Hand-over, visit to the hand-therapy clinic

They want a soft robotic rehabilitation glove for the right hand. It closes and opens the fingers and thumb of people after a stroke, and leaves the palm open so that they feel what they hold. Volume is 100 a year.

**Their belt pack stays.**
- It has five water lines, each with its own valve and pressure sensor, at 3.45 bar (proof 4.14), plus a fused 5 V supply.
- Its socket takes a keyed 27 mm nose with five ports on a 17 mm circle round four pins. It shuts when unplugged.

**The hand**
- Fingers are about 20 mm thick, with knuckles about 27 mm apart.
- Knuckle to middle joint, index to little: 43, 45, 42, 32 mm. On to the end joint: 27, 31, 27, 20 mm.
- Thumb, base to knuckle to end joint: 46 and 38 mm.

**What it must do**
- Bend each finger at least 230° in all, counted from straight, and the thumb 160°, with the thumb's pad turning to the fingers.
- Close in 2 s.
- Let go by itself, also when the plug is pulled out, to at least 40 mm between thumb and index tips.
- Hold 0.5 kg with all five digits.
- Weigh no more than 500 g on the hand, filled, without the plug.
- Survive a 50 N snag on the line from any side, with the wrist free to bend.
- Show the wearer, in at least 8 steps, their own effort at the index knuckle. The pack reads the same signal.

It is used indoors, with sweat and disinfectant wipes. What touches skin must pass ISO 10993. Our workshop must be able to change a worn drive without scrapping the glove.

Factory cost should stay under 900 euro, tooling included.

We are a small medical-device maker with a sewing room, laser, mill, lathe, printers and casting bench. Moulders, sheet-metal shops, board houses, foundries and fittings dealers are within reach.

---

**What each joint has to carry**

Half a kilogram over five digits is 0.1 kg each, or 0.98 N at the pad. With the digit straight, the middle finger's pad is 95 mm from its knuckle, which asks 0.093 N m. Its middle and end joints ask 0.049 and 0.019. The thumb's pad is 113 mm from its base joint and asks 0.111 N m. The thumb's knuckle and end joint ask 0.066 and 0.028.

**One chamber along each digit**

Rigid links with small cylinders would turn the joints precisely. But 27 mm between knuckles less 20 mm of finger leaves 7 mm for two sets of side plates, and every pivot must line up with a joint. A separate chamber at each joint means fifteen chambers and thirty sealed ends on five lines.

I take one rubber tube on the back of each digit, so the wearer's own joints are the hinges. The three joints of a digit then share one pressure and can't be driven separately.

**Making a tube bend instead of swell**

The chamber is half round: radius 7 mm on straight sides of 1.5 mm, 98 mm² in area. Its middle lies 5.8 mm above the face that must not stretch. The moment is 0.345 N/mm² × 98 × 5.8 = 196 N mm, or 0.20 N m. A 6 mm radius would give only 0.14. With a 2 mm wall and 1 mm skin the actuator is 20 mm wide, and about 22 mm in its cloth, which fits the knuckle spacing.

The rubber resists bending. I estimate that a body of 28 Shore A would leave 0.09 N m in a pinch, too little for the thumb's 0.111. One of 20 Shore A is at least a quarter softer and leaves 0.196 − 0.75 × 0.106 = 0.116 N m; this needs a test.

A 0.38 mm aramid thread, wound out and back at 3 mm pitch, stops the swelling. In the thumb's single winding it carries about 0.345 × 18 × 3 / 2 = 9 N.

Glass cloth on the flat face makes the tube bend. A full-length strip is simplest, but the path over the joints grows as the hand closes. On the little finger the flat face lies 17, 10.5 and 9.3 mm above joints that turn 75, 88 and 54° from rest to fist, which adds 47 mm. So each joint gets its own short strip, 10 to 18 mm long on the fingers, and the rubber between them lengthens.

A slack tape at the tip lets the actuator draw back 22 mm in its cap. The other 25 mm comes from 58 mm of free rubber, a stretch of 43%. I expect about two thirds at full pressure.

**A thumb that turns**

Wound both ways, the thumb would only curl. Over its base the thread runs one way only, up to a tied-off band 89 mm from the root, so that zone twists as it bends and turns the pad to the fingers. A left glove would need the opposite winding.

**Letting go**

The bodies are moulded in the curve of a relaxed open hand, and drained rubber returns there. Moulded straight, they would pull a resting hand flat. The price is that they never straighten a finger fully.

The plug's water contacts have no valves. When it is pulled, the pack shuts and the rubber squeezes the water out of the glove.

**Casting, because of the cost limit**

Five bodies and five skins need ten moulds. If injection tools cost 4,000 euro each, that puts 400 euro on each of the first year's gloves. Poured silicone needs only light moulds. A soluble core leaves the tube seamless. The body is 20 Shore A, the skin Shore 00-30.

**Ends that hold pressure**

At proof pressure each end sees 0.414 × 98 = 41 N. The tip plug is 8 mm long on a 39 mm perimeter, so its bond carries 0.13 N/mm². The root plug is 15 mm long.

Water enters through a bought vented 10-32 screw. Its 7.9 mm head needs the straight sides, since the chamber would otherwise be only 7 mm high. A nut on a laser-cut acetal plate draws the head 2 mm into the plug, which swells against the wound wall. Standoff and barb follow. The metal is stainless steel, for sweat and wipes.

**The textile side**

A 3 mm padded strip lies between actuator and digit, so skin meets cloth, not the actuator's silicone. Elastic loops hold the actuator down and let it slide. A stretch cap passes its force to the fingertip.

Finger strips are bar-tacked to the upper layer. Two tacks of 12 stitches at about 10 N hold 240 N, against 34 N of chamber thrust. Hook-and-loop under the finger roots only stops them swinging aside; the thumb's root is sewn down.

Layers, caps, thumb pad and thumb sleeve curve two ways, so they are heat-set on lasts. The rest is cut flat, except the bought corded binding and the woven heat-shrink that stiffens each root. One loop pattern serves all fifteen places. A strap closes the 20 mm gap in the cuff at the base of the palm. A tether of elastic webbing from the cuff to a wrist strap keeps the glove from sliding off.

**Keeping a snag off the barbs**

Five 4 mm polyurethane tubes meet above the wrist in a braided sleeve. Tying that bundle to the wrist strap looks natural, but it runs 55 mm above the wrist's middle, so 10° of flexion would pull 9.6 mm out of the tubes.

Instead a woven tape, 6 × 0.5 mm, folds round the bundle's tie. One leg is sewn between the glove's layers, the other to the cuff. Both ends are ahead of the wrist. All 50 N on one leg is 17 N/mm².

**Showing effort**

A bought stretch sensor crosses the index knuckle about 14 mm above its axis, so 10° moves it 2.4 mm. An LM3914 on a 14 × 44 mm board lights ten segments. It draws about 40 mA at 5 V, 0.2 W. A folded tab turns the bar to the wearer. Four wires join the tubes in the sleeve and end in the plug's four pins. The sensor's two leads leave from its fixed end, so they cross no driven joint.

**Assembly and service**

1. Cast the body, lay on the cloth, wind the thread, cast the skin and wash out the core.
2. Fit the screw and root plug. Hold the screw through the open tip while the nut is tightened, add standoff and barb, then cast the tip plug round its tape. Prove it at 4.14 bar and shrink on the root wrap.
3. Sew the glove, slide each actuator in from the rear, tack its tape and close the cap.
4. Fit tubes, sleeve, plug and board. Tie the bundle with the stay taut and the tubes slack.

To change an actuator, cut its tube's heat-shrink cover and pull the tube off the barb. Lift the root, or unpick it at the thumb, then unpick the stitches at wrap and tip and draw it out to the rear.

**Check against the brief**

- Pack interface: met. Nose 27 mm, contacts on a 17 mm circle, four pins. Proof at 4.14 bar: to be tested on every actuator.
- Fit and open palm: met. The strips follow the given joints. The cuff's arms and strap cross the base of the palm, and the pad covers the ball of the thumb. The caps cover the fingertips, which feel through 1 mm of cloth.
- Bending: to be tested. I estimate at least 250° at the fingers and 180° at the thumb.
- Thumb turning to the fingers: to be tested. Estimated twist is 30°.
- Closing in 2 s: to be tested with the pack. The middle finger takes in about 5.5 mL, or 1.4 m/s through the 1.6 mm screw bore.
- Letting go: to be tested, also with the plug pulled, as the soft body is a weaker spring. Estimated opening is 49 mm.
- 0.5 kg: to be tested with the load resting on the digits, missed when gripped from the sides. The body leaves an estimated 0.116 N m for the thumb's 0.111, which is barely enough; if the test shows less, the thumb needs a larger chamber. At the 0.09 N m of a 28 Shore A body the thumb would hold 81 g and the middle finger 97 g of their 100 g, about 0.48 kg in all. All this lets the load rest on the pads. Gripped from the sides, at a friction of 0.5, it asks 4.9 / (2 × 0.5) = 4.9 N from the thumb, which when straight has 0.116 / 0.113 = 1.0 N: missed. Question to the clinic: may the load rest on the digits? If not, the thumb needs a far stronger drive.
- Mass: met. 285 g plus 62 g of water in the chambers, about 5 g in the tubes, and about 21 g more under pressure: 373 g against 500 g.
- 50 N snag: to be tested. A pull slanting to the thumb's side may still put about half on the little finger's barb, which should hold 40 N. If the tube slips off, it needs more slack before the tie.
- Free wrist: to be tested. Tubes and stay leave it free. The tether runs 35 mm above the wrist's middle, so it must give 0.6 mm per degree of flexion. Its two slack waves hold only about 6 mm, and plain webbing would stop the wrist at some 10°. Elastic webbing goes on: 70° asks 42 mm, and the 36 mm beyond the waves stretch the 45 mm that lie free by 80%. We buy webbing that stretches by at least 100%. A test must show that it does so without holding the wrist back, and still keeps the glove on.
- Effort display: ten steps, and the pack gets the sensor's level. Met only while the drive is off, since the sensor can't tell the wearer's bend from the drive's. Question to the clinic: is a display for exercises with the drive off enough?
- ISO 10993, sweat and wipes: to be tested, also on the stretch sensor, whose silicone lies against the index finger.
- Changing a drive: met, by unpicking seams and renewing the tube's cover.
- Cost: not costed. Parts, labour and moulds must be added up against the 900 euro before release. Poured silicone, shared cloth patterns and stock fittings serve it.

Other weak spots: closed by hand while drained, a finger pulls back with an estimated 24 N near the fist. With a 28 Shore A body and 16 mm of slack in the tip tape it would be 40 N, and the softer body alone would only bring it to about 30 N. More slack doesn't fit, as the cap ends 1 mm short of the third loop. 24 N can still strain a weak finger, so the manual and a line printed on the wrist strap forbid pushing a drained finger into a fist, and the pull must be measured before any wearer gets the glove. The hazard stays open: the clinic must say what pull a weak finger bears, and the third loop must move back for a longer cap with more slack. The strips must stretch by about half, so they are cut from padded stretch fabric.

design.py (build123d, millimetres) builds the pieces and their assembly, and ends with product, the parts list, where each made piece names the folder of its shop programs. Its other words: bodies: what moves as one, the first standing still; joins: how the copies of a body hold; joints: a tree, each at 0 in the pose drawn; cables: drawn only; order: each copy with the way it comes from, and how far; show: about six seconds of the product at work; stands: false if it is held, hung or bolted down; mounted: what a wall, door or bench holds; slings: cloth or cord fast to two bodies; bends: pressed aside as the other moves; yearly: how many are made in a year; spec: the ratings, loads, sizes and flows of such a product; drives: what moves each axis; tools: tool points with their payload. Part 1 of 2:

FILE: design.py
"""Soft robotic rehabilitation glove for a right hand: five water-driven, fibre-reinforced actuators on an open-palm textile glove."""

import math
from bisect import bisect
from functools import cache
from itertools import accumulate
from typing import NamedTuple

from build123d import *


class Bend(NamedTuple):
    """A curve in a path: toward the palm by angle, or sideways by sway."""

    start: float
    length: float
    angle: float
    sway: float = 0


def rolled(start, *runs):
    """Bends from runs that follow each other: (flat before it, radius, angle)."""
    bends = []
    for flat, radius, angle in runs:
        bends.append(Bend(start + flat, radius * math.radians(abs(angle)), angle))
        start += flat + bends[-1].length
    return tuple(bends)


def mirrored(bends):
    return tuple(Bend(-b.start - b.length, b.length, b.angle) for b in bends[::-1]) + bends


def past(bends, flat):
    return bends[-1].start + bends[-1].length + flat


def spans(bends, start, end):
    """The straights and curves between two places on a path: from, to, angle, sway."""
    marks = sorted({start, end, *(m for b in bends for m in (b.start, b.start + b.length) if start + 1e-6 < m < end - 1e-6)})
    for a, z in zip(marks, marks[1:]):
        b = next((b for b in bends if b.start < (a + z) / 2 < b.start + b.length), Bend(a, z - a, 0))
        yield a, z, b.angle * (z - a) / b.length, b.sway * (z - a) / b.length


@cache
def station(bends, s, origin=0):
    """The frame at s on a path, seen from its frame at origin."""
    at = Location()
    for a, z, angle, sway in spans(bends, min(s, origin), max(s, origin)):
        if angle or sway:
            radius = (z - a) / math.radians(angle or sway)
            centre = Pos(0, 0, -radius) if angle else Pos(0, radius, 0)
            at = at * centre * Rot(0, angle, sway) * centre.inverse()
        else:
            at = at * Pos(z - a, 0, 0)
    return at if s >= origin else at.inverse()


WRIST = Pos(0, 0, 54.5)  # middle of the wrist; x toward the elbow, z out of the back of the hand

# Actuator. Its own frame: x from root to tip, z = 0 on the flat face.
CHAMBER_R, WALL, SKIN = 7, 2, 1  # body of 20 Shore A, skin of Shore 00-30
CHAMBER_SIDE = 1.5  # straight sides under the arch, room for the screw's head
ARCH_Z = SKIN + WALL + CHAMBER_SIDE
SKIN_R = CHAMBER_R + WALL + SKIN
RIB_HIGH = 0.15
THREAD_D, THREAD_PITCH = 0.38, 3  # aramid, under the skin
THREAD_END, CLOSE_TURNS, CLOSE_PITCH = 1.5, 3, 1  # close turns bind the body to each plug
TWIST_END, TIE_OFF_PITCH = 89, 0.5  # the thumb's thread runs one way only up to here, where close turns tie its way back off
LIMITER_T, LIMITER_WIDE = 0.2, 2 * CHAMBER_R  # glass cloth on the flat face
ROOT_PLUG, TIP_PLUG, TIP_FLANGE = 15, 8, 1
WORKING_BAR = 3.45  # each actuator is proved at 4.14

# Inlet: 10-32 UNF throughout, and a barb for tube of 2.5 mm bore
PORT_Z, PORT_D, PORT_PITCH, PORT_BORE = 7.2, 4.83, 0.794, 1.6
SCREW_LONG, HEAD_D, HEAD_HIGH, SOCKET_AF = 22.2, 7.9, 4.8, 4
HEAD_SUNK = 2  # the plug is cast round the shank; the nut then draws the head so far in, and the rubber swells against the wound wall
PLATE_T, PLATE_HOLE = 1.5, 5.3
NUT_AF, NUT_T = 7.9, 2.8
HEX_AF, STANDOFF_LONG = 6.35, 12.7
FITTING_THREAD, FITTING_HEX, BARB_D, BARB_LONG = 5, 3, 3.1, 6
TUBE_START = -(PLATE_T + NUT_T + STANDOFF_LONG + FITTING_HEX)

# Textiles on a digit
CLOTH, STRIP_T = 1, 3
ZONE_LEAD = 10  # a finger joint's panel of the strip begins so far before it
BITE, SHRUNK = 0.2, 0.05  # by so much a heat-shrink or a tie sinks into rubber or braid, and grips metal
LOOP_WIDE, SEAM_GAP, LOOP_CORDS, CORD_DIP = 9, 0.2, 6, 0.2
WELT_HIGH, WELT_WIDE = 0.35, 1.6  # the seams round each cap and across each sleeve
STITCH_PITCH, STITCH_HIGH = 2, 1  # the loops of an overlock seam that stands on edge
SLEEVE_SEAM = 7  # ahead of the wrap
THUMB_EDGE_SEAMS, THUMB_EDGE_LONG = (88, 110), 10
WRAP_TAIL, WEAVE_PITCH = 7, 2.4
PATCH_T, PATCH_WIDE = STRIP_T - CLOTH, 22
ROOT_TIES, ROOT_TIE_WIDE = (8, 11, 14), 2.5  # on the middle finger only
POCKET_R = SKIN_R + 0.1
TIP_ROOM = 6  # in the resting hand the actuator ends so far short of the strip; it fills the cap's nose as the digit straightens
TIP_SLIDE, TIP_TAPE_WIDE, TIP_TAPE_T, TIP_TAPE_R, TIP_TAPE_GRIP = 22, 10, 0.5, 4, 6  # the tape lets the tip draw back so far, which leaves 5 in the pocket
TIP_TAPE_BACK = 3  # its tack lies so far behind the tip's face, so that the slack bight fits the cap's nose
POCKET_ROWS = ((-33, POCKET_R, 16.2), (-TIP_ROOM, POCKET_R, 16.2), (0, POCKET_R, 12.5), (2, 9.5, 9.5), (3.5, 8.3, 6), (4.5, 6.5, 2.5))  # from the strip's end, half width, height over the seam
FINGERTIP_ROWS = ((-28, POCKET_R, 19), (-20, POCKET_R, 17), (-13, POCKET_R, 15), (-7, POCKET_R, 11), (0, POCKET_R, 4.6), (2, 9.5, 3), (3.5, 8.3, 1.8), (4.5, 6.5, 1))
THUMB_CAP = ((-30, 11.1, -1, 16.2, 22), (-TIP_ROOM, 12, -1.2, 16.2, 19), (0, 11.7, -1.2, 12.5, 15), (3, 10.8, -1.8, 8, 9), (5, 9, -3.2, 4, 5), (6, 4.5, -7.3, 2, 2.5), (7.5, 1, -10.5, 0.6, 0.6))  # from the strip's end, half width, middle, height over and under the seam
THUMB_POCKET_ROWS = ((-33, 11.1, 16.2, -1), *((x, half, over, middle) for x, half, middle, over, _ in THUMB_CAP))
THUMB_TIP_ROWS = ((-37, POCKET_R, 22, 0), *((x, half, under, -middle) for x, half, middle, _, under in THUMB_CAP))
THUMB_SLEEVE_ROWS = ((22, -12, 12, 15.3, 2.8), (39, -12, 12, 15.3, 2.7), (44, -13.5, 14.5, 16.4, 2.5), (48, -13.5, 15.5, 15.6, 2.4), (53, -16, 17, 17, 2.3), (60, -15.5, 16.5, 16.5, 2.3), (68, -13.5, 14, 15.6, 2.4), (76, -11.5, 12, 15.6, 2.8), (88, -11.5, 12, 15.6, 2.9))  # along it, edge toward the fingers, edge toward the wrist, crown, fullness
THUMB_SLEEVE_ENDS, SLEEVE_FLOOR, FLOOR_FULL = (-15, 26), 2.2, 5  # it lies flat under the strip
THUMB_PAD_T, THUMB_PAD_FULL, THUMB_PAD_END, PAD_FOOT = 2, 2.6, 22, 8
UNTRIMMED = 100  # a side on which a formed cloth is not cut
THUMB_PAD_ROWS = ((-42, -15, -5, -6), (-36, -22, 2, 0.5), (-28, -26.5, 13, 6.5), (-18, -25, 23, 8), (-6, -21, 22, 6.5), (6, -16.5, 18, 4.6), (22, -10, 13.5, 3.2), (30, -9, 11, 2))  # along it, edge toward the fingers, edge toward the wrist, height over its rim

# The four finger actuators lie side by side on an arch over the back of the hand.
BACK = Pos(0, 0, 63) * Rot(0, -2, 180)
BACK_R, TIP_LONG, TIP_BEND, FINGER_WRAP, SLEEVE_OVER, SLEEVE_PEAK = 120, 29, 16, 27, 7, 1.8
FINGER_RANGES, THUMB_RANGES = (90, 100, 70), (45, 55, 80)  # the wearer's, from the straight digit
PIVOT_RISE = 3  # a digit's joints lie so far above its middle, as its flesh is on the palm's side
FINGER_LIMITERS, LITTLE_LIMITERS = (18, 15, 10), (15, 11, 10)  # short, so that the rubber between them can lengthen with the path over the joints
LIMITER_AHEAD = (4, 2, 2)  # the middle of each lies so far ahead of its joint


class Digit(NamedTuple):
    root: Location
    hinges: tuple  # along the actuator, over the wearer's joints
    seams: tuple  # where each joint's panel of the strip begins, under a sleeve or loop
    reach: float  # to the strip's end, in the cap
    bends: tuple  # the curve of the open, resting digit, in which the actuator is moulded instead of straight
    limiters: tuple  # from, to: it bends there, and lengthens between
    loops: tuple
    wrap: float
    sleeve: float
    posed: tuple  # how far each joint is bent in the resting hand
    ranges: tuple
    bones: tuple  # the wearer's knuckles and fingertip: along, depth under the flat face, radius

    @property
    def length(self):
        return self.reach - TIP_ROOM


def finger(ahead, round_arch, splay, hinges, angles, girth, limiters=FINGER_LIMITERS):
    knuckle, mid, end = hinges
    return Digit(
        root=WRIST * BACK * Pos(ahead, 0, -BACK_R) * Rot(-round_arch, 0, 0) * Pos(0, 0, BACK_R) * Rot(0, 0, splay),
        hinges=hinges, seams=tuple(hinge - ZONE_LEAD for hinge in hinges), reach=end + TIP_LONG,
        bends=(Bend(knuckle, 24, angles[0]), Bend(mid, min(14, end - ZONE_LEAD - mid), angles[1]), Bend(end - 6, 12, TIP_BEND)),
        limiters=tuple((hinge + lead - long / 2, hinge + lead + long / 2) for hinge, lead, long in zip(hinges, LIMITER_AHEAD, limiters)),
        loops=(knuckle + SLEEVE_OVER + 0.5, mid - 11, end - 13), wrap=FINGER_WRAP, sleeve=knuckle + SLEEVE_OVER,
        posed=(*angles, TIP_BEND), ranges=FINGER_RANGES,
        bones=((knuckle, girth + 11, girth + 1), (mid + 2, girth + 4.5, girth), (end - 2, 12.3, 8), (end + 14.5, 9.5, 6.3)))


DIGITS = {
    "Index": finger(60, 13.5, 4, (54, 97, 124), (21, 24), 10),
    "Middle": finger(48, 1.7, 0, (63, 108, 139), (26, 22), 10.5),
    "Ring": finger(44, -10, -3, (54, 96, 123), (16, 4), 10),
    "Little": finger(36, -21.5, -7, (54, 86, 106), (15, 12), 9, LITTLE_LIMITERS),
    "Thumb": Digit(
        root=WRIST * Pos(-28, -14.5, 46) * Rot(0, 0, 252) * Rot(0, 26, 0) * Rot(-45, 0, 0),
        hinges=(50, 96, 134), seams=(40, 86, 124), reach=173,
        bends=(Bend(34, 22, 52), Bend(66, 11, 0, -22), Bend(96, 14, 10), Bend(128, 12, 11)),
        limiters=((34, 66), (94, 109), (128, 152)),
        loops=(78, 100, 121), wrap=40, sleeve=73, posed=(5, 10, 11), ranges=THUMB_RANGES,
        bones=((50, 24, 9), (98, 15.8, 10), (135, 13, 8.7), (156, 11, 7.5))),
}
FINGERS = ("Index", "Middle", "Ring", "Little")
SHORT_ROOTS = ("Index", "Ring", "Little")  # these share their sleeve
FLAT_PATCHES = ("Middle", "Ring", "Little", "Thumb")  # and these their root patch
THUMB_TWIST = 35  # the base turns about an axis that leans so far from across the actuator toward its root: the twist runs against the right-hand winding, and turns the thumb's pad to the fingers

# Structural layers and cuff. The cuff's own frame: x round the hand from the crown toward the thumb, y toward the wrist.
LOWER_T, UPPER_T, CUFF_T, WEBBING_T, WEBBING_WIDE, BINDING_D, INDEX_BINDING_D = 3, 2, 3, 1.2, 19, 4, 3
CUFF = WRIST * Pos(-5, 1, 33.5) * Rot(0, 12, 0) * Rot(0, 0, -90)
CUFF_BENDS = mirrored(rolled(0, (2, 60, 12), (3, 26, 78), (10, 26, 90)))
CUFF_END, CUFF_WIDE = past(CUFF_BENDS, 2), 28  # the arms end 20 apart under the palm, for the strap to take up
CUFF_FRONT = ((0, 15), (25, 16), (65, CUFF_WIDE), (CUFF_END, CUFF_WIDE))  # round the hand to each side, reach toward the knuckles
PALM = station(CUFF_BENDS, past(CUFF_BENDS, 0)).position  # where the cuff's underside begins, which the palm strap closes
PALM_STRAP_BENDS = mirrored(rolled(0, (PALM.X, 26 + (CUFF_T + WEBBING_T) / 2, 90)))
PALM_STRAP_ON_CUFF = Pos(0, -CUFF_WIDE / 2, PALM.Z - (CUFF_T + WEBBING_T) / 2) * Rot(0, 180, 0)
LOWER = WRIST * Pos(-62, 0, 34) * Rot(0, 26, 0)  # the plane of the lower layer's bound edge, which rises from the cuff to the knuckles
LOWER_REAR = 45  # where it ends under the cuff
UPPER = WRIST * Pos(-75, 0, 44.5) * Rot(-5, 0, 0) * Rot(0, 0, -15)  # the plane of the upper layer's side edges; it is turned to the line of the knuckles
UPPER_LONG = 46
WEB_EDGE = ((28, -35.5, -1.7), (12, -38.6, -1.7), (0, -39.8, -1.7), (-10, -40.6, -1), (-20, -40.5, -0.6), (-32, -39.8, -2))  # the binding's line, in the lower layer's frame
SIDE_EDGE = ((28, 38.3, -1.5), (12, 47.5, -1.5), (0, 53.3, -1.5), (-10, 54, -1.5))
INDEX_EDGE = ((47, 10.5, -5.6), (58, 10.8, -4.8), (68, 11.6, -4.4), (76, 11.2, -3), (83, 11.2, -1.8))  # along the index actuator, aside, height

# Wrist strap, with its slider under the wrist, and the tether from it to the cuff
STRAP_X, SLIDER_BAR, STRAP_R, STRAP_REACH = 45, 3.2, 23, 5.5
STRAP = WRIST * Pos(STRAP_X, 0, 26.5) * Rot(0, 0, -90)
FOLD_R, TAIL_R = (SLIDER_BAR + WEBBING_T) / 2, STRAP_R + WEBBING_T + 0.1  # each end turns round a bar and lies back on the strap
TAIL_FREE = math.sqrt(STRAP_REACH ** 2 + (STRAP_R + FOLD_R) ** 2 - (TAIL_R - FOLD_R) ** 2)
TAIL_SLANT = math.degrees(math.atan2(TAIL_FREE, TAIL_R - FOLD_R) - math.atan2(STRAP_REACH, STRAP_R + FOLD_R))
STRAP_BENDS = mirrored(rolled(0, (3, 30, 90), (1.5, STRAP_R, 90), (STRAP_REACH, FOLD_R, -180 - TAIL_SLANT), (TAIL_FREE, TAIL_R, TAIL_SLANT - 90)))
SEWN_END, HOOK_END = 12, 29  # bar-tacked on the thumb's side, closed by hook-and-loop on the other
SLIDER = (STRAP * station(STRAP_BENDS, STRAP_BENDS[-2].start) * Pos(0, 0, FOLD_R)).position  # the middle of one of its bars
TETHER = WRIST * Pos(-17, 1, 38.2) * Rot(0, 12, 0)
TETHER_BENDS = rolled(0, (17.5, 6, 26), (4.5, 5, -82), (3.5, 5, 62), (2, 7, -40), (6, 15, 58), (6.3, 1.8, 144))  # two slack waves; its end is turned under, on top of the strap
TETHER_LONG = past(TETHER_BENDS, 14)

# Tubes and the umbilical, which is drawn only as far as its first coupling
TUBE_D, TUBE_BORE, BRAID_D, COVER_D = 4, 2.5, 5.6, 8.2
PLAIT_PITCH, PLAIT_DIP = 2.5, 0.2
LOOM_Y, LOOM_Z, LOOM_T, HEM_D, TIE_WIDE, TIE_T = 5, 55, 0.5, 2.4, 4.8, 1.2
LOOM = WRIST * Pos(0, LOOM_Y, LOOM_Z)
TIE_X, LOOM_FROM, LOOM_TO, COUPLING_X = 52, 68, 106, 140
SLIT_ANGLE, SLIT_WIDE = 252, 4  # the sensor's leads pass under the tie between two braids
COUPLING_D, COUPLING_LONG, COUPLING_CHAMFER, SPIGOT_D, SPIGOT_LONG = 31, 38, 0.5, 28, 11  # a keyed push-pull plug, which mates with the belt pack's line
GROOVE_D, GROOVE_SPAN = 26.6, (2, 8.5)  # the tie draws the braid into it, which takes a pull off the tubes
NOSE_D, NOSE_LONG, SHELL_WALL, INSERT_T = 27, 12, 1.2, 4
GRIP_GROOVES, GRIP_PITCH, KEY_SIZE, LATCH_SIZE = 3, 3.5, (1.2, 3), (0.8, 4, 3)
CONTACT_D, CONTACT_LONG, NIPPLE_D, NIPPLE_LONG, CONTACT_SEAL = 5, 24, 4, 10, 1  # open right through: only the pack's half has valves, so a drawn plug drains the glove
SOCKET_D, SOCKET_LONG, SOCKET_PINS_R, SOCKET_FLAT = 7, 32, 1.6, 0.4  # four pins in a collar of their own, behind the water contacts' noses
CATCH_HIGH, CATCH_LONG = 0.4, 2  # contacts and socket snap into the shell's rear wall
COUPLING = LOOM * Pos(COUPLING_X, 0, 0) * Plane.YZ.location
TIE_R, LOOM_R, COUPLING_R = 5, 3.6, 8.5  # of the circle on which the tubes lie
ROUTES = {  # place in the bundle, length of the cover, points that draw the curve aside
    "Index": (216, 42, ((0, -27, 65), (15, -5, 52))),
    "Middle": (144, 32, ((6, -4, 62),)),
    "Ring": (0, 28, ((4, 27, 62), (18, 17, 54))),
    "Little": (288, 26, ((16, 36, 56), (22, 12, 45))),
    "Thumb": (72, 16, ((-2, 21, 68), (10, 13, 62))),
}

# Loom stay, the umbilical's strain relief. Its own frame: x toward the elbow, from where it folds round the tie's rear edge.
STAY_WIDE, STAY_T, STAY_R, STAY_CRANK_R = 6, 0.5, 3, 0.8  # woven polyester tape
UPPER_SLANT, LOWER_SLANT, BACK_SLOPE, CUFF_SLOPE = 4.7, 10, 27, TETHER.orientation.Y  # of its two legs, and of the glove where they leave it
STAY_DROP = TIE_R + BRAID_D / 2 + LOOM_T - BITE  # from the loom's axis to where the tie presses the stay on to the sleeve
STAY = LOOM * Pos(TIE_X + TIE_WIDE / 2, 0, -STAY_DROP - STAY_T / 2)
UPPER_LEG = rolled(0, (12, 22, BACK_SLOPE), (1, STAY_R, UPPER_SLANT - BACK_SLOPE), (97.5, STAY_CRANK_R, -90 - UPPER_SLANT), (0.6, STAY_CRANK_R, 90))  # from between the layers, beneath the tubes, and up behind the hem
STAY_FOLD = past(UPPER_LEG, TIE_WIDE)
LOWER_LEG = rolled(STAY_FOLD, (0, (TIE_T + STAY_T) / 2, 180 - LOWER_SLANT), (54.5, STAY_R, LOWER_SLANT + CUFF_SLOPE))  # round the tie, and down to the tether's end on the cuff
STAY_LONG = past(LOWER_LEG, 16)

# Light bar board. Its own frame: y along the bar, z out of its face.
BOARD_WIDE, BOARD_LONG, BOARD_T, BOARD_CORNER = 14, 44, 1.2, 2
BOARD_HOLES, BOARD_HOLE_D = ((-4.8, -19.8), (4.8, -19.8), (-4.8, 12), (5, 15)), 1.5  # it is sewn on through them
BAR_AT, BAR_LONG, BAR_WIDE, BAR_HIGH, BAR_ROUND = (2.6, -2.5), 32, 8, 2.8, 0.8
SEGMENTS, BAR_PITCH, SEGMENT_SIZE, SEGMENT_DEEP = 10, 3, (5, 1.8), 0.4
CELL_DEEP, PEGS, PEG_D, PEG_HOLE = 1.6, ((-3.25, -12), (-3.25, 12)), 1, 1.2  # a cell for each LED, and two pegs into the board
CHIP_AT, CHIP_WINDOW = (-1.3, -1), 11  # the driver lies on the back, in a window of the tab
TAB_BENDS, TAB_T, TAB_LEG, TAB_LONG = rolled(0, (12, 3, 142)), 2, 17, 39  # the fold behind the board
TAB = CUFF * station(CUFF_BENDS, CUFF_BENDS[-1].start - 5) * Pos(-2.5, -16.5, (CUFF_T + TAB_T) / 2 + WEBBING_T) * Rot(0, 0, 90) * Rot(180, 0, 0)
BOARD_ON_TAB = station(TAB_BENDS, past(TAB_BENDS, BOARD_WIDE / 2)) * Pos(0, (TAB_LONG - BOARD_LONG) / 2, TAB_T / 2) * Rot(0, 0, 180)
BOARD = TAB * BOARD_ON_TAB

HEADER_AT, HEADER_SIZE, PLUG_SIZE, PLUG_OUT, PLUG_PITCH = (0, 18.6), (10.75, 4.05, 4.25), (8.75, 5.7, 3), 2.3, 1.25  # JST GH, six ways
HEADER = BOARD * Pos(*HEADER_AT, BOARD_T + HEADER_SIZE[2] / 2)
WIRE_D, LEAD_D, TWIST_PITCH = 1, 0.8, 18
SENSOR_WIDE, SENSOR_T = 8, 0.5
SENSOR_ROWS = ((38, STRIP_T), (52, STRIP_T), (60, STRIP_T + CLOTH), (94, STRIP_T + CLOTH))  # along the index actuator, depth under it

# The wearer's hand: x, y from and to, z from and to, fullness of its back, how far that follows the actuators' arch, drop of the thumb's web
PALM_ROWS = ((-85, -38, 53, 23, 52.2, 5.5, 1, 38), (-72, -38, 53, 17, 52.7, 5.4, 1, 35), (-60, -37, 51, 7, 52.7, 5, 0.9, 25), (-48, -36.5, 43, -5, 48, 3.3, 0.6, 11), (-32, -32.5, 35, -19, 37.5, 2.4, 0.1, 0), (-16, -32, 34, -23, 31.3, 2.5, 0, 0),
             (6, -30, 30, -23, 26, 2.2, 0, 0), (26, -30, 30, -25, 26, 2.2, 0, 0), (47, -31, 31, -26, 25, 2.2, 0, 0), (68, -34, 34, -32, 27, 2.2, 0, 0), (130, -39, 39, -40, 30, 2.2, 0, 0))
HAND_ROWS = ((-120, -34, -2, 28, 42, 2.2, 0.5, 0), (-113, -37, 6, 26, 46, 2.6, 0.8, 3), (-105, -38, 20, 25, 50.5, 4, 1, 12), (-97, -38, 38, 24, 51.7, 4.8, 1, 29), *PALM_ROWS)
LAST_ROWS = ((-125, -38, 53, 23, 50.8, 5.5, 1, 0), *((*row[:-1], 0) for row in PALM_ROWS))  # the layers' last is the hand without knuckles and web
WEB_Y, WEB_WIDE, WEB_FLARE, PALM_FULL, THENAR_R = -29, 15, 0.2, 2.2, 12.5


def along(profile, bends, start, end, origin=0):
    """A profile across x, drawn along a path."""
    with BuildPart() as drawn:
        for a, z, angle, sway in spans(bends, start, end):
            at = station(bends, a, origin)
            if angle or sway:
                radius = (z - a) / math.radians(angle or sway)
                axis = Axis((0, 0, -radius), (0, angle, 0)) if angle else Axis((0, radius, 0), (0, 0, sway))
                revolve(at * profile, axis.located(at), abs(angle or sway))
            else:
                extrude(at * profile, z - a, dir=Plane(at).x_dir)
    return drawn.part


def between(rows, s):
    """The values at s on a smooth curve through rows, which never overshoots them."""
    rates = [[(v - u) / (b[0] - a[0]) for u, v in zip(a[1:], b[1:])] for a, b in zip(rows, rows[1:])]
    slopes = [rates[0], *([2 * p * q / (p + q) if p * q > 0 else 0 for p, q in zip(a, b)] for a, b in zip(rates, rates[1:])), rates[-1]]
    k = max(i for i, row in enumerate(rows[:-1]) if row[0] <= s or i == 0)
    h = rows[k + 1][0] - rows[k][0]
    t = (s - rows[k][0]) / h
    return [(1 + 2 * t) * (1 - t) ** 2 * a + t * (1 - t) ** 2 * h * p + t * t * (3 - 2 * t) * b + t * t * (t - 1) * h * q for a, b, p, q in zip(rows[k][1:], rows[k + 1][1:], slopes[k], slopes[k + 1])]


class Cloth(NamedTuple):
    """A piece cut flat and laid along a path: rows give its two edges, and its middle lies lift above the path."""

    bends: tuple
    rows: tuple
    thickness: float
    lift: float = 0
    origin: float = 0


def tape(bends, start, end, wide, thickness, lift=0, origin=0):
    return Cloth(bends, ((start, -wide / 2, wide / 2), (end, -wide / 2, wide / 2)), thickness, lift, origin)


def laid(cloth):
    def across(s):
        left, right = between(cloth.rows, s)
        with BuildSketch(Plane.YZ) as cut:
            with Locations(((left + right) / 2, cloth.lift)):
                Rectangle(right - left, cloth.thickness)
        return cut.sketch

    start, end = cloth.rows[0][0], cloth.rows[-1][0]
    if len(cloth.rows) == 2:
        return along(across(start), cloth.bends, start, end, cloth.origin)
    count = round((end - start) / 2)
    with BuildPart() as piece:
        loft([station(cloth.bends, s, cloth.origin) * across(s) for s in (start + (end - start) * k / count for k in range(count + 1))])
    return piece.part


def oval(y0, y1, z0, widest, z1, under, over, count=40):
    """Points at even steps round an outline, from the middle of its underside. Each half is an ellipse at a fullness of 2, and nearly square at 6."""
    fine = []
    for angle in range(-90, 271):
        u, v = math.cos(math.radians(angle)), math.sin(math.radians(angle))
        full, high = (over, z1 - widest) if v > 0 else (under, widest - z0)
        size = (abs(u) ** full + abs(v) ** full) ** (1 / full)
        fine.append(((y0 + y1 + (y1 - y0) * u / size) / 2, widest + high * v / size))
    run = [0, *accumulate(map(math.dist, fine, fine[1:]))]
    for s in (run[-1] * k / count for k in range(count)):
        i = bisect(run, s) - 1
        yield tuple(a + (b - a) * (s - run[i]) / (run[i + 1] - run[i]) for a, b in zip(fine[i], fine[i + 1]))


class Drape(NamedTuple):
    """Stretch cloth that is heat-set on a last and trimmed to a box, given by two corners in its own frame."""

    place: Location
    outline: object  # gives the last's frame and points at a station
    stations: range
    thickness: float
    trim: tuple
    lift: float = 0  # what lies between it and the last


def lofted(outline, stations, over=0, place=Location()):
    """The smooth solid that lies so far outside a row of outlines, seen from a place."""
    def ring(s):
        at, points = outline(s)
        plane = Plane(place.inverse() * at)
        return plane.x_dir, [plane.from_local_coords((0, y, z)) for y, z in points]

    sections = []
    for s in stations:
        (ahead, points), (_, before), (_, after) = ring(s), ring(s - 0.5), ring(s + 0.5)
        normals = [(points[(i + 1) % len(points)] - points[i - 1]).cross(b - a).normalized() for i, (a, b) in enumerate(zip(before, after))]
        outward = [normal - ahead * normal.dot(ahead) for normal in normals]
        points = [point + out * over / out.dot(out) for point, out in zip(points, outward)]
        rim = Edge.make_spline(points, periodic=True, parameters=list(range(len(points) + 1)))
        sections.append(Face(Wire(rim)))
    with BuildPart() as solid:
        loft(sections)
    return solid.part


def trim_box(drape, more=0):
    low, high = (Vector(corner) + Vector(way, way, way) for corner, way in zip(drape.trim, (-more, more)))
    return Solid.make_box(*(high - low), Plane(low))


def draped(drape):
    with BuildPart() as cloth:
        add(lofted(drape.outline, drape.stations, drape.lift + drape.thickness, drape.place))
        add(trim_box(drape), mode=Mode.INTERSECT)
        add(lofted(drape.outline, drape.stations, drape.lift, drape.place), mode=Mode.SUBTRACT)
    return cloth.part


def strand(frames, diameters, sides, per):
    """Thread or cord through a row of frames, in lengths of per frames."""
    corners = {d: PolarLocations(d / 2, sides).local_locations for d in set(diameters)}
    cuts = [[(at * corner).position for corner in corners[d]] for at, d in zip(frames, diameters)]
    faces = [Face(Wire.make_polygon(cuts[0])), Face(Wire.make_polygon(cuts[-1]))]
    for i in range(0, len(cuts) - 1, per):
        length = cuts[i:i + per + 1]
        run = [0, *accumulate((b[0] - a[0]).length for a, b in zip(length, length[1:]))]
        rails = [Edge.make_spline(list(points), parameters=run) for points in zip(*length)]
        faces += [Face.make_surface_from_curves(rails[j - 1], rails[j]) for j in range(sides)]
    return Solid(Shell(faces))


@cache
def half_round(over, rib=0):
    """The actuator's section, so far outside its chamber."""
    radius = CHAMBER_R + over + rib
    with BuildSketch(Plane.YZ) as section:
        with BuildLine():
            arch = CenterArc((0, ARCH_Z), radius, 0, 180)
            Polyline(arch @ 1, (-radius, SKIN + WALL - over), (radius, SKIN + WALL - over), arch @ 0)
        make_face()
        if over > 0:
            fillet(section.vertices().group_by(Axis.Y)[0], over)
    return section.sketch


def on(digit, s):
    d = DIGITS[digit]
    return d.root * station(d.bends, s)


def panel(digit, k):
    """From and to, of a joint's panel of the strip."""
    return (*DIGITS[digit].seams, DIGITS[digit].reach)[k - 1:k + 1]


def limiter(digit, k):
    start, end = DIGITS[digit].limiters[k - 1]
    return tape(DIGITS[digit].bends, start, end, LIMITER_WIDE, LIMITER_T, SKIN - LIMITER_T / 2, start)


def make_limiter(digit, k):
    """Glass cloth laid in wet silicone on the flat face, and bound by the thread: that side can't stretch, so the zone bends."""
    return laid(limiter(digit, k))


def make_body(digit):
    """The pressure wall: one seamless tube. Drained, it springs back to the open hand's curve."""
    return along(half_round(WALL) - half_round(0), DIGITS[digit].bends, 0, DIGITS[digit].length)


def skin_outside(bends, end):
    """Ahead of the root plug the skin rises a little between the turns of thread."""
    ribs = [(ROOT_PLUG + THREAD_PITCH * i / 2, RIB_HIGH * (i % 2)) for i in range(math.ceil(2 * (end - ROOT_PLUG) / THREAD_PITCH))]
    rise = RIB_HIGH * (1 - abs(2 * (end - ROOT_PLUG) / THREAD_PITCH % 2 - 1))
    with BuildPart() as outside:
        loft([station(bends, s) * half_round(WALL + SKIN, rib) for s, rib in [(0, 0), *ribs, (end, rise)]], ruled=True)
    return outside.part


def skin_inside(digit, past_ends=0):
    """The body with its limiters, as the skin's mould takes it."""
    d, bends = DIGITS[digit], DIGITS[digit].bends
    with BuildPart() as inside:
        add(along(half_round(WALL), bends, -past_ends, d.length + past_ends))
        for start, end in d.limiters:
            add(laid(tape(bends, start, end, LIMITER_WIDE, 4 * LIMITER_T, SKIN + LIMITER_T)))
    return inside.part


def make_skin(digit):
    """The soft skin, cast in one piece onto the wound body. It locks the thread, 0.4 or more under its face."""
    with BuildPart() as skin:
        add(skin_outside(DIGITS[digit].bends, DIGITS[digit].length))
        add(skin_inside(digit, 1), mode=Mode.SUBTRACT)
    return skin.part


def make_winding(digit):
    """One thread, which runs out to the tip and back, and is tied off at the root. Its tension beds it half in the rubber.
    On the thumb the way back is tied off short of the root, so the base is wound one way only, and twists."""
    d, floor = DIGITS[digit], SKIN + WALL
    first = [THREAD_END + CLOSE_PITCH * i for i in range(CLOSE_TURNS + 1)]
    final = [d.length - s for s in first[::-1]]
    count = math.ceil((final[0] - first[-1]) / THREAD_PITCH)
    out = first + [first[-1] + (final[0] - first[-1]) * i / count for i in range(1, count)] + final
    back = [s for s in out[-2::-1] if digit != "Thumb" or s > TWIST_END]
    turns = out + back + [back[-1] - TIE_OFF_PITCH * (i + 1) for i in range(CLOSE_TURNS) if digit == "Thumb"]
    arch = [(CHAMBER_R * math.cos(math.radians(a)), ARCH_Z + CHAMBER_R * math.sin(math.radians(a)), a) for a in range(0, 181, 30)]
    corners = arch + [(-CHAMBER_R, floor, 210), (-CHAMBER_R, floor, 265), (0, floor, 270), (CHAMBER_R, floor, 275), (CHAMBER_R, floor, 330)]
    frames = []
    for turn, (a, b) in enumerate(zip(turns, turns[1:])):
        for i, (y, z, angle) in enumerate(corners):
            weave = min(max(4 * (turn + i / len(corners) + 1 - len(out)), -1), 1) * 0.55 * THREAD_D * abs(math.cos(math.radians(angle)))
            on_cloth = (LIMITER_T + THREAD_D / 2) * (260 < angle < 280)
            frames.append(station(d.bends, a + (b - a) * i / len(corners)) * Pos(0, y, z) * Rot(angle, 0, 0) * Pos(0, WALL + weave + on_cloth, 0))
    return strand(frames[1:], [THREAD_D] * len(frames), 4, len(corners))


def make_root_plug():
    """Cast in the body's end round the vented screw, so that it cures to the wall."""
    with BuildPart() as plug:
        extrude(half_round(0), ROOT_PLUG, dir=(1, 0, 0))
        with BuildSketch(Plane.YZ):
            with Locations((0, PORT_Z)):
                Circle(PORT_D / 2)
        extrude(amount=ROOT_PLUG, mode=Mode.SUBTRACT)
    return plug.part


TIP_TAPE_RUN = (math.hypot(TIP_SLIDE - TIP_TAPE_BACK, 2 * TIP_TAPE_R) - math.pi * TIP_TAPE_R - TIP_TAPE_BACK) / 2  # the straights of its slack bight
TIP_TAPE_BENDS = rolled(0, (TIP_TAPE_RUN, TIP_TAPE_R, 180))
TIP_TAPE = tape(TIP_TAPE_BENDS, -TIP_TAPE_GRIP, past(TIP_TAPE_BENDS, TIP_TAPE_RUN + TIP_TAPE_BACK + TIP_TAPE_GRIP), TIP_TAPE_WIDE, TIP_TAPE_T)
TIP_TAPE_ON_TIP = Pos(TIP_FLANGE, 0, 2 * TIP_TAPE_R - TIP_TAPE_T / 2)


@cache
def make_tip_tape():
    """Fastens the actuator's tip to its cap. One end is cast into the plug, whose silicone keys through the weave.
    The other is bar-tacked down into the strip's padding. The bight between is slack until the tip has drawn back."""
    return laid(TIP_TAPE)


def make_tip_plug():
    """Cast in the body's end, which stands in a pot of silicone. It cures to the wall, and covers the ends of wall and skin."""
    with BuildPart() as plug:
        extrude(half_round(0), TIP_PLUG, dir=(-1, 0, 0))
        extrude(half_round(WALL + SKIN), TIP_FLANGE, dir=(1, 0, 0))
        with Locations(TIP_TAPE_ON_TIP):
            Box(2 * TIP_TAPE_GRIP, TIP_TAPE_WIDE, TIP_TAPE_T, mode=Mode.SUBTRACT)
    return plug.part


def make_end_plate():
    with BuildPart() as plate:
        extrude(half_round(WALL + SKIN / 2), PLATE_T, dir=(1, 0, 0))
        with BuildSketch(Plane.YZ):
            with Locations((0, PORT_Z)):
                Circle(PLATE_HOLE / 2)
        extrude(amount=PLATE_T, mode=Mode.SUBTRACT)
    return plate.part


def make_vented_screw():
    with BuildPart() as screw:
        Cylinder(HEAD_D / 2, HEAD_HIGH, align=(Align.CENTER, Align.CENTER, Align.MIN))
        Cylinder(PORT_D / 2, SCREW_LONG, align=(Align.CENTER, Align.CENTER, Align.MAX))
        with BuildSketch(Plane.XY.offset(HEAD_HIGH)):
            RegularPolygon(SOCKET_AF / 2, 6, major_radius=False)
        extrude(amount=-HEAD_HIGH / 2, mode=Mode.SUBTRACT)
        Hole(PORT_BORE / 2)
    return screw.part


def make_hexagon(across_flats, long):
    """The nut and the standoff, tapped through."""
    with BuildPart() as hexagon:
        with BuildSketch():
            RegularPolygon(across_flats / 2, 6, major_radius=False)
            Circle(PORT_D / 2, mode=Mode.SUBTRACT)
        extrude(amount=long)
    return hexagon.part


def barb_outline(start):
    """Radius and height along a barb that points to -z from start."""
    return [(TUBE_BORE / 2, start), (TUBE_BORE / 2, start - BARB_LONG / 2), (BARB_D / 2, start - BARB_LONG / 2), (TUBE_BORE / 2 - 0.1, start - BARB_LONG), (PORT_BORE / 2, start - BARB_LONG)]


def make_barb_fitting():
    with BuildPart() as fitting:
        with BuildSketch():
            RegularPolygon(HEX_AF / 2, 6, major_radius=False)
            Circle(PORT_BORE / 2, mode=Mode.SUBTRACT)
        extrude(amount=-FITTING_HEX)
        with BuildSketch(Plane.XZ):
            Polygon((PORT_BORE / 2, FITTING_THREAD), (PORT_D / 2, FITTING_THREAD), (PORT_D / 2, -1), (TUBE_BORE / 2, -1), *barb_outline(-FITTING_HEX)[1:], align=None)
        revolve(axis=Axis.Z)
    return fitting.part


def patch_end(digit):
    return min(DIGITS[digit].wrap, DIGITS[digit].bends[0].start)


@cache
def make_root_wrap(digit):
    """Woven heat-shrink that keeps the root from bending, shrunk down round the nut."""
    bends, long = DIGITS[digit].bends, DIGITS[digit].wrap

    def tail(over, s):
        radius = COVER_D / 2 + 0.6 + over
        with BuildSketch(Plane.YZ.offset(s)) as neck:
            with BuildLine():
                arch = CenterArc((0, PORT_Z), radius, 0, 180)
                Polyline(arch @ 1, (-radius, PORT_Z - radius), (radius, PORT_Z - radius), arch @ 0)
            make_face()
            fillet(neck.vertices().group_by(Axis.Y)[0], radius - 0.5)
        return neck.sketch

    with BuildPart() as stitch:
        with BuildSketch():
            with Locations((0, SKIN_R + CLOTH)):
                Rectangle(WEAVE_PITCH / 2, 0.6)
        revolve(axis=Axis.X, revolution_arc=16)
    with BuildPart() as wrap:
        for over, mode in ((CLOTH, Mode.ADD), (-BITE, Mode.SUBTRACT)):
            section = half_round(WALL + SKIN + over)
            shoulder = [tail(over, -WRAP_TAIL), Pos(-4.5 - over, 0, 0) * half_round(WALL + over - 0.5), Pos(-PLATE_T - 0.5 - over, 0, 0) * section]
            loft(shoulder + [station(bends, s) * section for s in range(patch_end(digit), long + 1, 3)], ruled=True, mode=mode)
        add([station(bends, WEAVE_PITCH * row) * Pos(-1, 0, ARCH_Z) * Rot(24 * k + 12 * (row % 2) + 3, 0, 0) * stitch.part for row in range(int(long / WEAVE_PITCH) + 1) for k in range(7)])
    return wrap.part


@cache
def make_root_tie():
    inside = WALL + SKIN + CLOTH - BITE
    with BuildPart() as tie:
        with BuildSketch(Plane.YZ):
            add(Plane.YZ.to_local_coords(half_round(inside + 0.7)))
            with Locations(Pos(0, ARCH_Z) * Rot(0, 0, -50) * Pos(0, CHAMBER_R + inside + 1.2)):
                RectangleRounded(4.5, 3, 0.6)
            add(Plane.YZ.to_local_coords(half_round(inside)), mode=Mode.SUBTRACT)
        extrude(amount=ROOT_TIE_WIDE / 2, both=True)
    return tie.part


ROOT_PATCH = tape((), 0, FINGER_WRAP, PATCH_WIDE, PATCH_T, -CLOTH - PATCH_T / 2)


def make_root_patch():
    """Hook-and-loop under the wrap, which keeps the root from swinging aside."""
    return laid(ROOT_PATCH)


INDEX_PATCH_BENDS = rolled(0, (CHAMBER_R, WALL + SKIN + CLOTH + PATCH_T / 2, 90))
INDEX_PATCH = tape(INDEX_PATCH_BENDS, -PATCH_WIDE / 2, past(INDEX_PATCH_BENDS, CHAMBER_SIDE), FINGER_WRAP, PATCH_T)
INDEX_PATCH_ON_PATH = Location(Plane((FINGER_WRAP / 2, 0, -CLOTH - PATCH_T / 2), (0, 1, 0), (0, 0, -1)))


def make_index_root_patch():
    """Its outer edge is turned up the wrap's flank."""
    return laid(INDEX_PATCH)


def strip(digit, k):
    d, (start, end) = DIGITS[digit], panel(digit, k)
    start = patch_end(digit) if k == 1 else start
    return tape(d.bends, start, end, 2 * SKIN_R, STRIP_T, -STRIP_T / 2, start)


@cache
def make_strip(digit, k):
    """Padded stretch fabric between actuator and digit: a panel for each joint, seamed under the loops."""
    return laid(strip(digit, k))


LOOP_BENDS = rolled(0, (SKIN_R - CLOTH - SEAM_GAP / 2, 1.5 * CLOTH, 90), (ARCH_Z + STRIP_T - CLOTH - 0.1, SKIN_R + CLOTH / 2, 180), (ARCH_Z + STRIP_T - CLOTH - 0.1, 1.5 * CLOTH, 90))
LOOP = tape(LOOP_BENDS, 0, past(LOOP_BENDS, LOOP_BENDS[0].start), LOOP_WIDE, CLOTH)
LOOP_ON_PATH = Location(Plane((0, SEAM_GAP / 2, -STRIP_T - CLOTH / 2), (0, 1, 0), (0, 0, -1)))


@cache
def make_loop():
    """Corded elastic tape round actuator and strip, with both ends sewn under the strip."""
    with BuildSketch(Plane.YZ) as section:
        cords = [(LOOP_WIDE * (0.5 - i / (2 * LOOP_CORDS)), CLOTH / 2 - CORD_DIP * (1 - i % 2)) for i in range(2 * LOOP_CORDS + 1)]
        Polygon((-LOOP_WIDE / 2, -CLOTH / 2), (LOOP_WIDE / 2, -CLOTH / 2), *cords, align=None)
    return along(section.sketch, LOOP_BENDS, LOOP.rows[0][0], LOOP.rows[-1][0])


def sleeve(digit):
    bends = rolled(0, (ARCH_Z + STRIP_T, SKIN_R + CLOTH / 2, 180))
    d, girth = DIGITS[digit], past(bends, ARCH_Z + STRIP_T)
    return Cloth(bends, ((0, d.wrap, d.sleeve), (girth / 2, d.wrap, d.sleeve + SLEEVE_PEAK), (girth, d.wrap, d.sleeve)), CLOTH)


SLEEVE_ON_PATH = Location(Plane((0, SKIN_R + CLOTH / 2, -STRIP_T), (0, 0, 1), (0, 1, 0)))


@cache
def make_sleeve(digit):
    """Spandex over a finger actuator's root, sewn to both edges of the strip."""
    return laid(sleeve(digit))


def thumb_sleeve_outline(s):
    y0, y1, crown, full = between(THUMB_SLEEVE_ROWS, s)
    return on("Thumb", s), oval(y0, y1, -STRIP_T, SLEEVE_FLOOR - STRIP_T, crown, FLOOR_FULL, full)


def thumb_pad_outline(x):
    y0, y1, high = between(THUMB_PAD_ROWS, x)
    return THUMB_PAD.place * Pos(x, 0, 0), oval(y0, y1, -2 * PAD_FOOT, -PAD_FOOT, high, 2, THUMB_PAD_FULL)


THUMB_SLEEVE = Drape(on("Thumb", 48) * Rot(0, 0, -5) * Rot(0, 90, 0), thumb_sleeve_outline, range(22, 89, 2), CLOTH, ((-UNTRIMMED, -UNTRIMMED, THUMB_SLEEVE_ENDS[0]), (UNTRIMMED, UNTRIMMED, THUMB_SLEEVE_ENDS[1])))
THUMB_PAD = Drape(on("Thumb", 78) * Pos(0, 0, -11.2) * Rot(3, -6.5, 0), thumb_pad_outline, range(-42, 31, 3), THUMB_PAD_T, ((-UNTRIMMED, -UNTRIMMED, 0), (THUMB_PAD_END, UNTRIMMED, UNTRIMMED)))


def make_thumb_sleeve():
    """A baggy spandex tube round actuator and strip, which leaves the thumb's base room to twist. It has a fold ahead of the wrap, and spreads on to the pad."""
    return draped(THUMB_SLEEVE)


@cache
def make_sleeve_seam():
    """The stitching across a sleeve, which holds its hem at the wrap."""
    with BuildPart() as stitching:
        with BuildSketch(Plane.YZ):
            with Locations((0, ARCH_Z)):
                Circle(SKIN_R + CLOTH + WELT_HIGH)
                Circle(SKIN_R + CLOTH, mode=Mode.SUBTRACT)
        extrude(amount=WELT_WIDE / 2, both=True)
        split(bisect_by=Plane.XY.offset(ARCH_Z))
    return stitching.part


@cache
def make_overlock(long):
    """A row of overlock loops on a raw edge, which is z = 0."""
    with BuildPart() as stitching:
        with BuildSketch(Plane.XZ):
            Rectangle(long, WELT_HIGH, align=(Align.MIN, Align.MIN))
            with Locations((long / 2, STITCH_HIGH / 2 + 0.1)):
                with GridLocations(STITCH_PITCH, 0, int(long / STITCH_PITCH), 1):
                    Circle(STITCH_HIGH / 2)
        extrude(amount=WELT_WIDE / 2, both=True)
    return stitching.part


CROWN_SEAM_FROM = FINGER_WRAP + SLEEVE_SEAM + WELT_WIDE / 2


def pocket_x(x, over):
    """Toward the tip a row moves ahead by the cloth's thickness."""
    return x + over * min(max(x + 1, 0) / 3, 1)


@cache
def last(rows, over, before=0):
    """The shape of a pocket, so far outside its last. It stands on the seam, with the strip's end just behind x = 0."""
    rows = [(rows[0][0] - before, *rows[0][1:])] * bool(before) + list(rows)
    with BuildPart() as shape:
        for x, half, high, *middle in rows:
            with BuildSketch(Plane.YZ.offset(pocket_x(x, over))):
                with Locations((sum(middle), 0)):
                    RectangleRounded(2 * (half + over), 2 * (high + over), 0.98 * min(half, high, POCKET_R) + over)
        loft(ruled=True)
    return shape.part


@cache
def make_pocket(rows):
    """Half of a cap: the actuator's pocket above the strip, or the fingertip's below it."""
    with BuildPart() as pocket:
        add(last(rows, CLOTH))
        add(last(rows, 0, 1), mode=Mode.SUBTRACT)
        split(bisect_by=Plane.XY)
    return pocket.part


@cache
def make_cap_seam(rows):
    """The ridge of overlock stitching that joins a cap's two pockets."""
    with BuildPart() as ridge:
        with BuildSketch():
            for over, mode in ((CLOTH + WELT_HIGH, Mode.ADD), (CLOTH, Mode.SUBTRACT)):
                near, far = ([(pocket_x(x, over), sum(middle) + side * (half + over)) for x, half, _, *middle in rows] for side in (-1, 1))
                Polygon(*near, *far[::-1], align=None, mode=mode)
        extrude(amount=WELT_WIDE / 2, both=True)
    return ridge.part


def hand_outline(x, rows=LAST_ROWS):
    y0, y1, z0, z1, full, arch, web = between(rows, x)
    widest, points = (z0 + z1) / 2, []
    for y, z in oval(y0, y1, z0, widest, z1, PALM_FULL, full, 56):
        drop = web * math.exp(-((y - WEB_Y) / WEB_WIDE) ** 2) * math.tanh(6 * max((widest - z) / (widest - z0), 0) ** 2)
        points.append((y - WEB_FLARE * drop, z - drop - arch * y * y / (2 * BACK_R)))
    return WRIST * Pos(x, 0, 0), points


LAST_STATIONS = range(LAST_ROWS[0][0], 11, 5)
LOWER_LAYER = Drape(LOWER, hand_outline, LAST_STATIONS, LOWER_T, ((-UNTRIMMED, -UNTRIMMED, 0), (LOWER_REAR, UNTRIMMED, UNTRIMMED)))
UPPER_LAYER = Drape(UPPER, hand_outline, LAST_STATIONS, UPPER_T, ((-UPPER_LONG / 2, -UNTRIMMED, 0), (UPPER_LONG / 2, UNTRIMMED, UNTRIMMED)), LOWER_T)

CUFF_BAND = Cloth(CUFF_BENDS, tuple(sorted({(side * s, -reach, 0) for s, reach in CUFF_FRONT for side in (-1, 1)})), CUFF_T)
WRIST_STRAP = tape(STRAP_BENDS, -STRAP_BENDS[-1].start - HOOK_END, STRAP_BENDS[-1].start + SEWN_END, WEBBING_WIDE, WEBBING_T)
TETHER_STRAP = tape(TETHER_BENDS, 0, TETHER_LONG, WEBBING_WIDE, WEBBING_T)
LOOM_STAY = tape(UPPER_LEG + LOWER_LEG, 0, STAY_LONG, STAY_WIDE, STAY_T, origin=STAY_FOLD)
PALM_STRAP = tape(PALM_STRAP_BENDS, -past(PALM_STRAP_BENDS, 4), past(PALM_STRAP_BENDS, 4), WEBBING_WIDE, WEBBING_T)
BOARD_TAB = tape(TAB_BENDS, 0, past(TAB_BENDS, TAB_LEG), TAB_LONG, TAB_T)


def make_thumb_pad():
    """A padded hood over the ball of the thumb, from the cuff to the second loop."""
    return draped(THUMB_PAD)


def make_palm_strap():
    """Hook tape, sewn to the cuff's arm on the thumb's side. Its free 50 mm grip the loop face of the other arm."""
    return laid(PALM_STRAP)


def make_board_tab():
    with BuildPart() as tab:
        add(laid(BOARD_TAB))
        with BuildSketch(Plane(BOARD_ON_TAB * Pos(*CHIP_AT))):
            Rectangle(CHIP_WINDOW, CHIP_WINDOW)
        extrude(amount=-TAB_T, mode=Mode.SUBTRACT)
    return tab.part


def binding(points, end_d=BINDING_D):
    """Corded binding along a smooth line. It may be rolled tighter toward its end."""
    line, steps = Spline(points), 80
    frames, across = [], Vector(1, 1, 1)
    for k in range(steps + 1):
        ahead = line % (k / steps)
        across = (across - ahead * across.dot(ahead)).normalized()
        frames.append(Plane(line @ (k / steps), across, ahead).location)
    return strand(frames, [between(((0, BINDING_D), (steps / 2, BINDING_D), (steps, end_d)), k)[0] for k in range(steps + 1)], 10, 20)


def make_front_binding():
    """It runs from the cuff along the lower layer's edge over the thumb's web, and on along the index strip to the second loop."""
    return binding([*((LOWER * Pos(p)).position for p in WEB_EDGE), *((on("Index", s) * Pos(0, y, z)).position for s, y, z in INDEX_EDGE)], INDEX_BINDING_D)


def make_side_binding():
    """The same edge on the little finger's side."""
    return binding([(LOWER * Pos(p)).position for p in SIDE_EDGE])


def make_rear_binding():
    return binding([(station(CUFF_BENDS, CUFF_END * k / 25) * Pos(0, BINDING_D / 2 - 0.3, 0)).position for k in range(-25, 26)])


def make_slider():
    with BuildPart() as slider:
        with BuildSketch():
            RectangleRounded(WEBBING_WIDE + 1 + 2 * SLIDER_BAR, 2 * abs(SLIDER.Y) + SLIDER_BAR, SLIDER_BAR)
            RectangleRounded(WEBBING_WIDE + 1, 2 * abs(SLIDER.Y) - SLIDER_BAR, 0.4, mode=Mode.SUBTRACT)
        extrude(amount=SLIDER_BAR / 2, both=True)
        fillet(slider.faces().filter_by(Plane.XY).edges(), 0.45 * SLIDER_BAR)
    return slider.part


def make_board():
    with BuildPart() as board:
        with BuildSketch():
            RectangleRounded(BOARD_WIDE, BOARD_LONG, BOARD_CORNER)
            with Locations(BOARD_HOLES):
                Circle(BOARD_HOLE_D / 2, mode=Mode.SUBTRACT)
            with Locations(BAR_AT), Locations(PEGS):
                Circle(PEG_HOLE / 2, mode=Mode.SUBTRACT)
        extrude(amount=BOARD_T)
    return board.part


def make_light_bar():
    """A milky diffuser, which spreads each LED's light over one segment."""
    with BuildPart() as bar:
        with BuildSketch():
            RectangleRounded(BAR_WIDE, BAR_LONG, 1.5 * BAR_ROUND)
        extrude(amount=BAR_HIGH)
        fillet(bar.edges().group_by(Axis.Z)[-1], BAR_ROUND)
        for level, deep in ((0, CELL_DEEP), (BAR_HIGH, -SEGMENT_DEEP)):
            with BuildSketch(Plane.XY.offset(level)):
                with GridLocations(0, BAR_PITCH, 1, SEGMENTS):
                    Rectangle(*SEGMENT_SIZE)
            extrude(amount=deep, mode=Mode.SUBTRACT)
        with Locations(PEGS):
            Cylinder(PEG_D / 2, BOARD_T, align=(Align.CENTER, Align.CENTER, Align.MAX))
        chamfer(bar.edges().group_by(Axis.Z)[0], PEG_D / 5)
    return bar.part


def make_header():
    with BuildPart() as header:
        Box(*HEADER_SIZE)
        with Locations((0, HEADER_SIZE[1] / 2 + PLUG_OUT, 0)):
            Box(*PLUG_SIZE, align=(Align.CENTER, Align.MAX, Align.CENTER), mode=Mode.SUBTRACT)
    return header.part


def make_plug():
    with BuildPart() as plug:
        Box(*PLUG_SIZE, align=(Align.CENTER, Align.MAX, Align.CENTER))
        with Locations((0, 0, PLUG_SIZE[2] / 2)):
            Box(3, PLUG_OUT - 0.5, 1, align=(Align.CENTER, Align.MAX, Align.MIN))  # the latch's press pad
        with BuildSketch(Plane.XZ):
            with GridLocations(PLUG_PITCH, 0, 6, 1):
                Circle(WIRE_D / 2 + 0.02)
        extrude(amount=1, dir=(0, -1, 0), mode=Mode.SUBTRACT)
    return plug.part


def make_lower_layer():
    """Foam-backed stretch cloth that lies on the back of the hand, from under the cuff to the knuckles."""
    return draped(LOWER_LAYER)


def make_upper_layer():
    """Loop fabric, sewn flat on the lower layer, which takes the fingers' roots."""
    return draped(UPPER_LAYER)


def make_cuff():
    """Loop-faced foam rubber, whose arms close round the base of the palm."""
    return laid(CUFF_BAND)


def make_wrist_strap():
    """Webbing, printed with a line that forbids pushing a drained finger into a fist."""
    return laid(WRIST_STRAP)


def make_tether():
    """Elastic webbing that stretches to at least twice its length, so that the wrist can flex when the slack waves are used up."""
    return laid(TETHER_STRAP)


def make_loom_stay():
    """Leads a pull on the umbilical past tubes and wires into the glove. The loom's hem bears on the tie, and the tie runs through the stay's eye, which a bar tack shuts.
    Both legs are bar-tacked taut: the upper between the layers that carry the roots, the lower through tether and cuff. So the wrist bends without pulling on either."""
    return laid(LOOM_STAY)


def in_bundle(digit, x, radius):
    angle = math.radians(ROUTES[digit][0])
    return (WRIST * Pos(x, LOOM_Y + radius * math.cos(angle), LOOM_Z + radius * math.sin(angle))).position


@cache
def route(digit):
    """A tube's way from the barb to the tie."""
    port = Plane(DIGITS[digit].root * Pos(TUBE_START - BARB_LONG - 1, 0, PORT_Z))
    return Bezier(port.origin, port.origin - port.x_dir * 10, *((WRIST * Pos(p)).position for p in ROUTES[digit][2]), in_bundle(digit, TIE_X - 14, TIE_R), in_bundle(digit, TIE_X - 4, TIE_R))


def port_line(digit, start):
    return Line(*((DIGITS[digit].root * Pos(s, 0, PORT_Z)).position for s in (start, TUBE_START - BARB_LONG - 1)))


def hose(path, outside, bore):
    with BuildPart() as swept:
        with BuildSketch(Plane(path[0] @ 0, z_dir=path[0] % 0)):
            Circle(outside / 2)
            Circle(bore / 2, mode=Mode.SUBTRACT)
        sweep(path=Wire([edge.edge() for edge in path]))
    return swept.part


def make_tube(digit):
    stops = [in_bundle(digit, x, r) for x, r in ((TIE_X - 4, TIE_R), (TIE_X + 4, TIE_R), (LOOM_FROM, LOOM_R), (LOOM_TO, LOOM_R), (COUPLING_X - FITTING_HEX - BARB_LONG - 1, COUPLING_R), (COUPLING_X - FITTING_HEX, COUPLING_R))]
    return hose([port_line(digit, TUBE_START), route(digit), *(Spline(a, b, tangents=((1, 0, 0), (1, 0, 0))) for a, b in zip(stops, stops[1:]))], TUBE_D, TUBE_BORE)


def make_braid(digit):
    """Braided sleeving, ridged by its plaits."""
    way = route(digit).edge()
    steps = 2 * round(way.length / PLAIT_PITCH)
    places = [(way @ (i / steps), way % (i / steps)) for i in range(steps + 1)] + [(in_bundle(digit, TIE_X + 4, TIE_R), Vector(1, 0, 0))]
    planes = [Plane(at, z_dir=ahead, x_dir=ahead.cross(Axis.Z.direction)) for at, ahead in places]
    with BuildPart() as braid:
        for radii, mode in (((BRAID_D / 2, BRAID_D / 2 - PLAIT_DIP), Mode.ADD), ((TUBE_D / 2 + 0.05,) * 2, Mode.SUBTRACT)):
            for i, plane in enumerate(planes):
                with BuildSketch(plane):
                    Circle(radii[i % 2])
            loft(ruled=True, mode=mode)
    return braid.part


def make_cover(digit):
    """Heat-shrink over standoff, barb and the end of the braid."""
    way = route(digit).edge()
    with BuildPart() as cover:
        add(hose([port_line(digit, -PLATE_T - NUT_T - 0.5), way.trim(0, (ROUTES[digit][1] - 10) / way.length)], COVER_D, BRAID_D - 2 * BITE))
        with BuildSketch(Plane(DIGITS[digit].root * Pos(0, 0, PORT_Z) * Rot(0, 90, 0))):
            RegularPolygon(HEX_AF / 2 - SHRUNK, 6, major_radius=False)
        extrude(amount=TUBE_START, mode=Mode.SUBTRACT)
    return cover.part


def make_loom():
    """Braided sleeve over the whole bundle, from the tie to the coupling, ridged by its plaits. Its cut end is rolled back and fused with the hot knife, to a hem that can't pass the tie."""
    stops = ((TIE_X - TIE_WIDE / 2 - HEM_D / 2 - 0.3, TIE_R + BRAID_D / 2), (TIE_X + 6, TIE_R + BRAID_D / 2), (LOOM_FROM, LOOM_R + TUBE_D / 2 + 0.1), (LOOM_TO - 1, LOOM_R + TUBE_D / 2 + 0.1), (COUPLING_X - FITTING_HEX - BARB_LONG, SPIGOT_D / 2),
             (COUPLING_X + GROOVE_SPAN[0] + LOOM_T, SPIGOT_D / 2), (COUPLING_X + GROOVE_SPAN[0] + 1, GROOVE_D / 2), (COUPLING_X + GROOVE_SPAN[1], GROOVE_D / 2))
    outside = [stops[0]]
    for (x, r), (to, next_r) in zip(stops[1:4], stops[2:5]):
        steps = 2 * round((to - x) / PLAIT_PITCH)
        outside += [(x + (to - x) * i / steps, r + (next_r - r) * i / steps + PLAIT_DIP * (i % 2)) for i in range(steps)]
    with BuildPart() as loom:
        with BuildSketch():
            Polygon(*stops, *((x, r + LOOM_T) for x, r in (*outside, *stops[4:])[::-1]), align=None)
            with Locations((TIE_X - TIE_WIDE / 2 - HEM_D / 2, stops[0][1] + HEM_D / 2 + 0.1)):
                Circle(HEM_D / 2)
        revolve(axis=Axis.X)
        with Locations(Pos(TIE_X, 0, 0) * Rot(SLIT_ANGLE - 90, 0, 0)):
            Box(16, SLIT_WIDE, 3 * TIE_R, align=(Align.CENTER, Align.CENTER, Align.MIN), mode=Mode.SUBTRACT)
        with Locations((TIE_X + TIE_WIDE / 2, 0, -STAY_DROP)):
            Box(TIE_WIDE + HEM_D / 2, STAY_WIDE, HEM_D, align=(Align.MAX, Align.CENTER, Align.MAX), mode=Mode.SUBTRACT)  # the stay dents braid and hem
    return loom.part


def make_tie(on_d, round_stay=False):
    inside = on_d / 2 + LOOM_T - BITE
    with BuildSketch() as bundle:
        Circle(inside)
        if round_stay:
            corner = Vector(STAY_WIDE / 2, -STAY_DROP - STAY_T)
            tangent = (corner.normalized() * inside).rotate(Axis.Z, math.degrees(math.acos(inside / corner.length)))
            Polygon((-tangent.X, tangent.Y), (-corner.X, corner.Y), corner, tangent, align=None)
    with BuildPart() as tie:
        with BuildSketch(Plane.YZ):
            offset(bundle.sketch, TIE_T, mode=Mode.ADD)
            with Locations((0, inside + 2)):
                RectangleRounded(5, 4, 0.8)
            add(bundle.sketch, mode=Mode.SUBTRACT)
        extrude(amount=TIE_WIDE / 2, both=True)
    return tie.part


def socket_section():
    with BuildSketch() as section:
        Circle(SOCKET_D / 2)
        split(bisect_by=Plane.YZ.offset(SOCKET_D / 2 - SOCKET_FLAT), keep=Keep.BOTTOM)
    return section.sketch
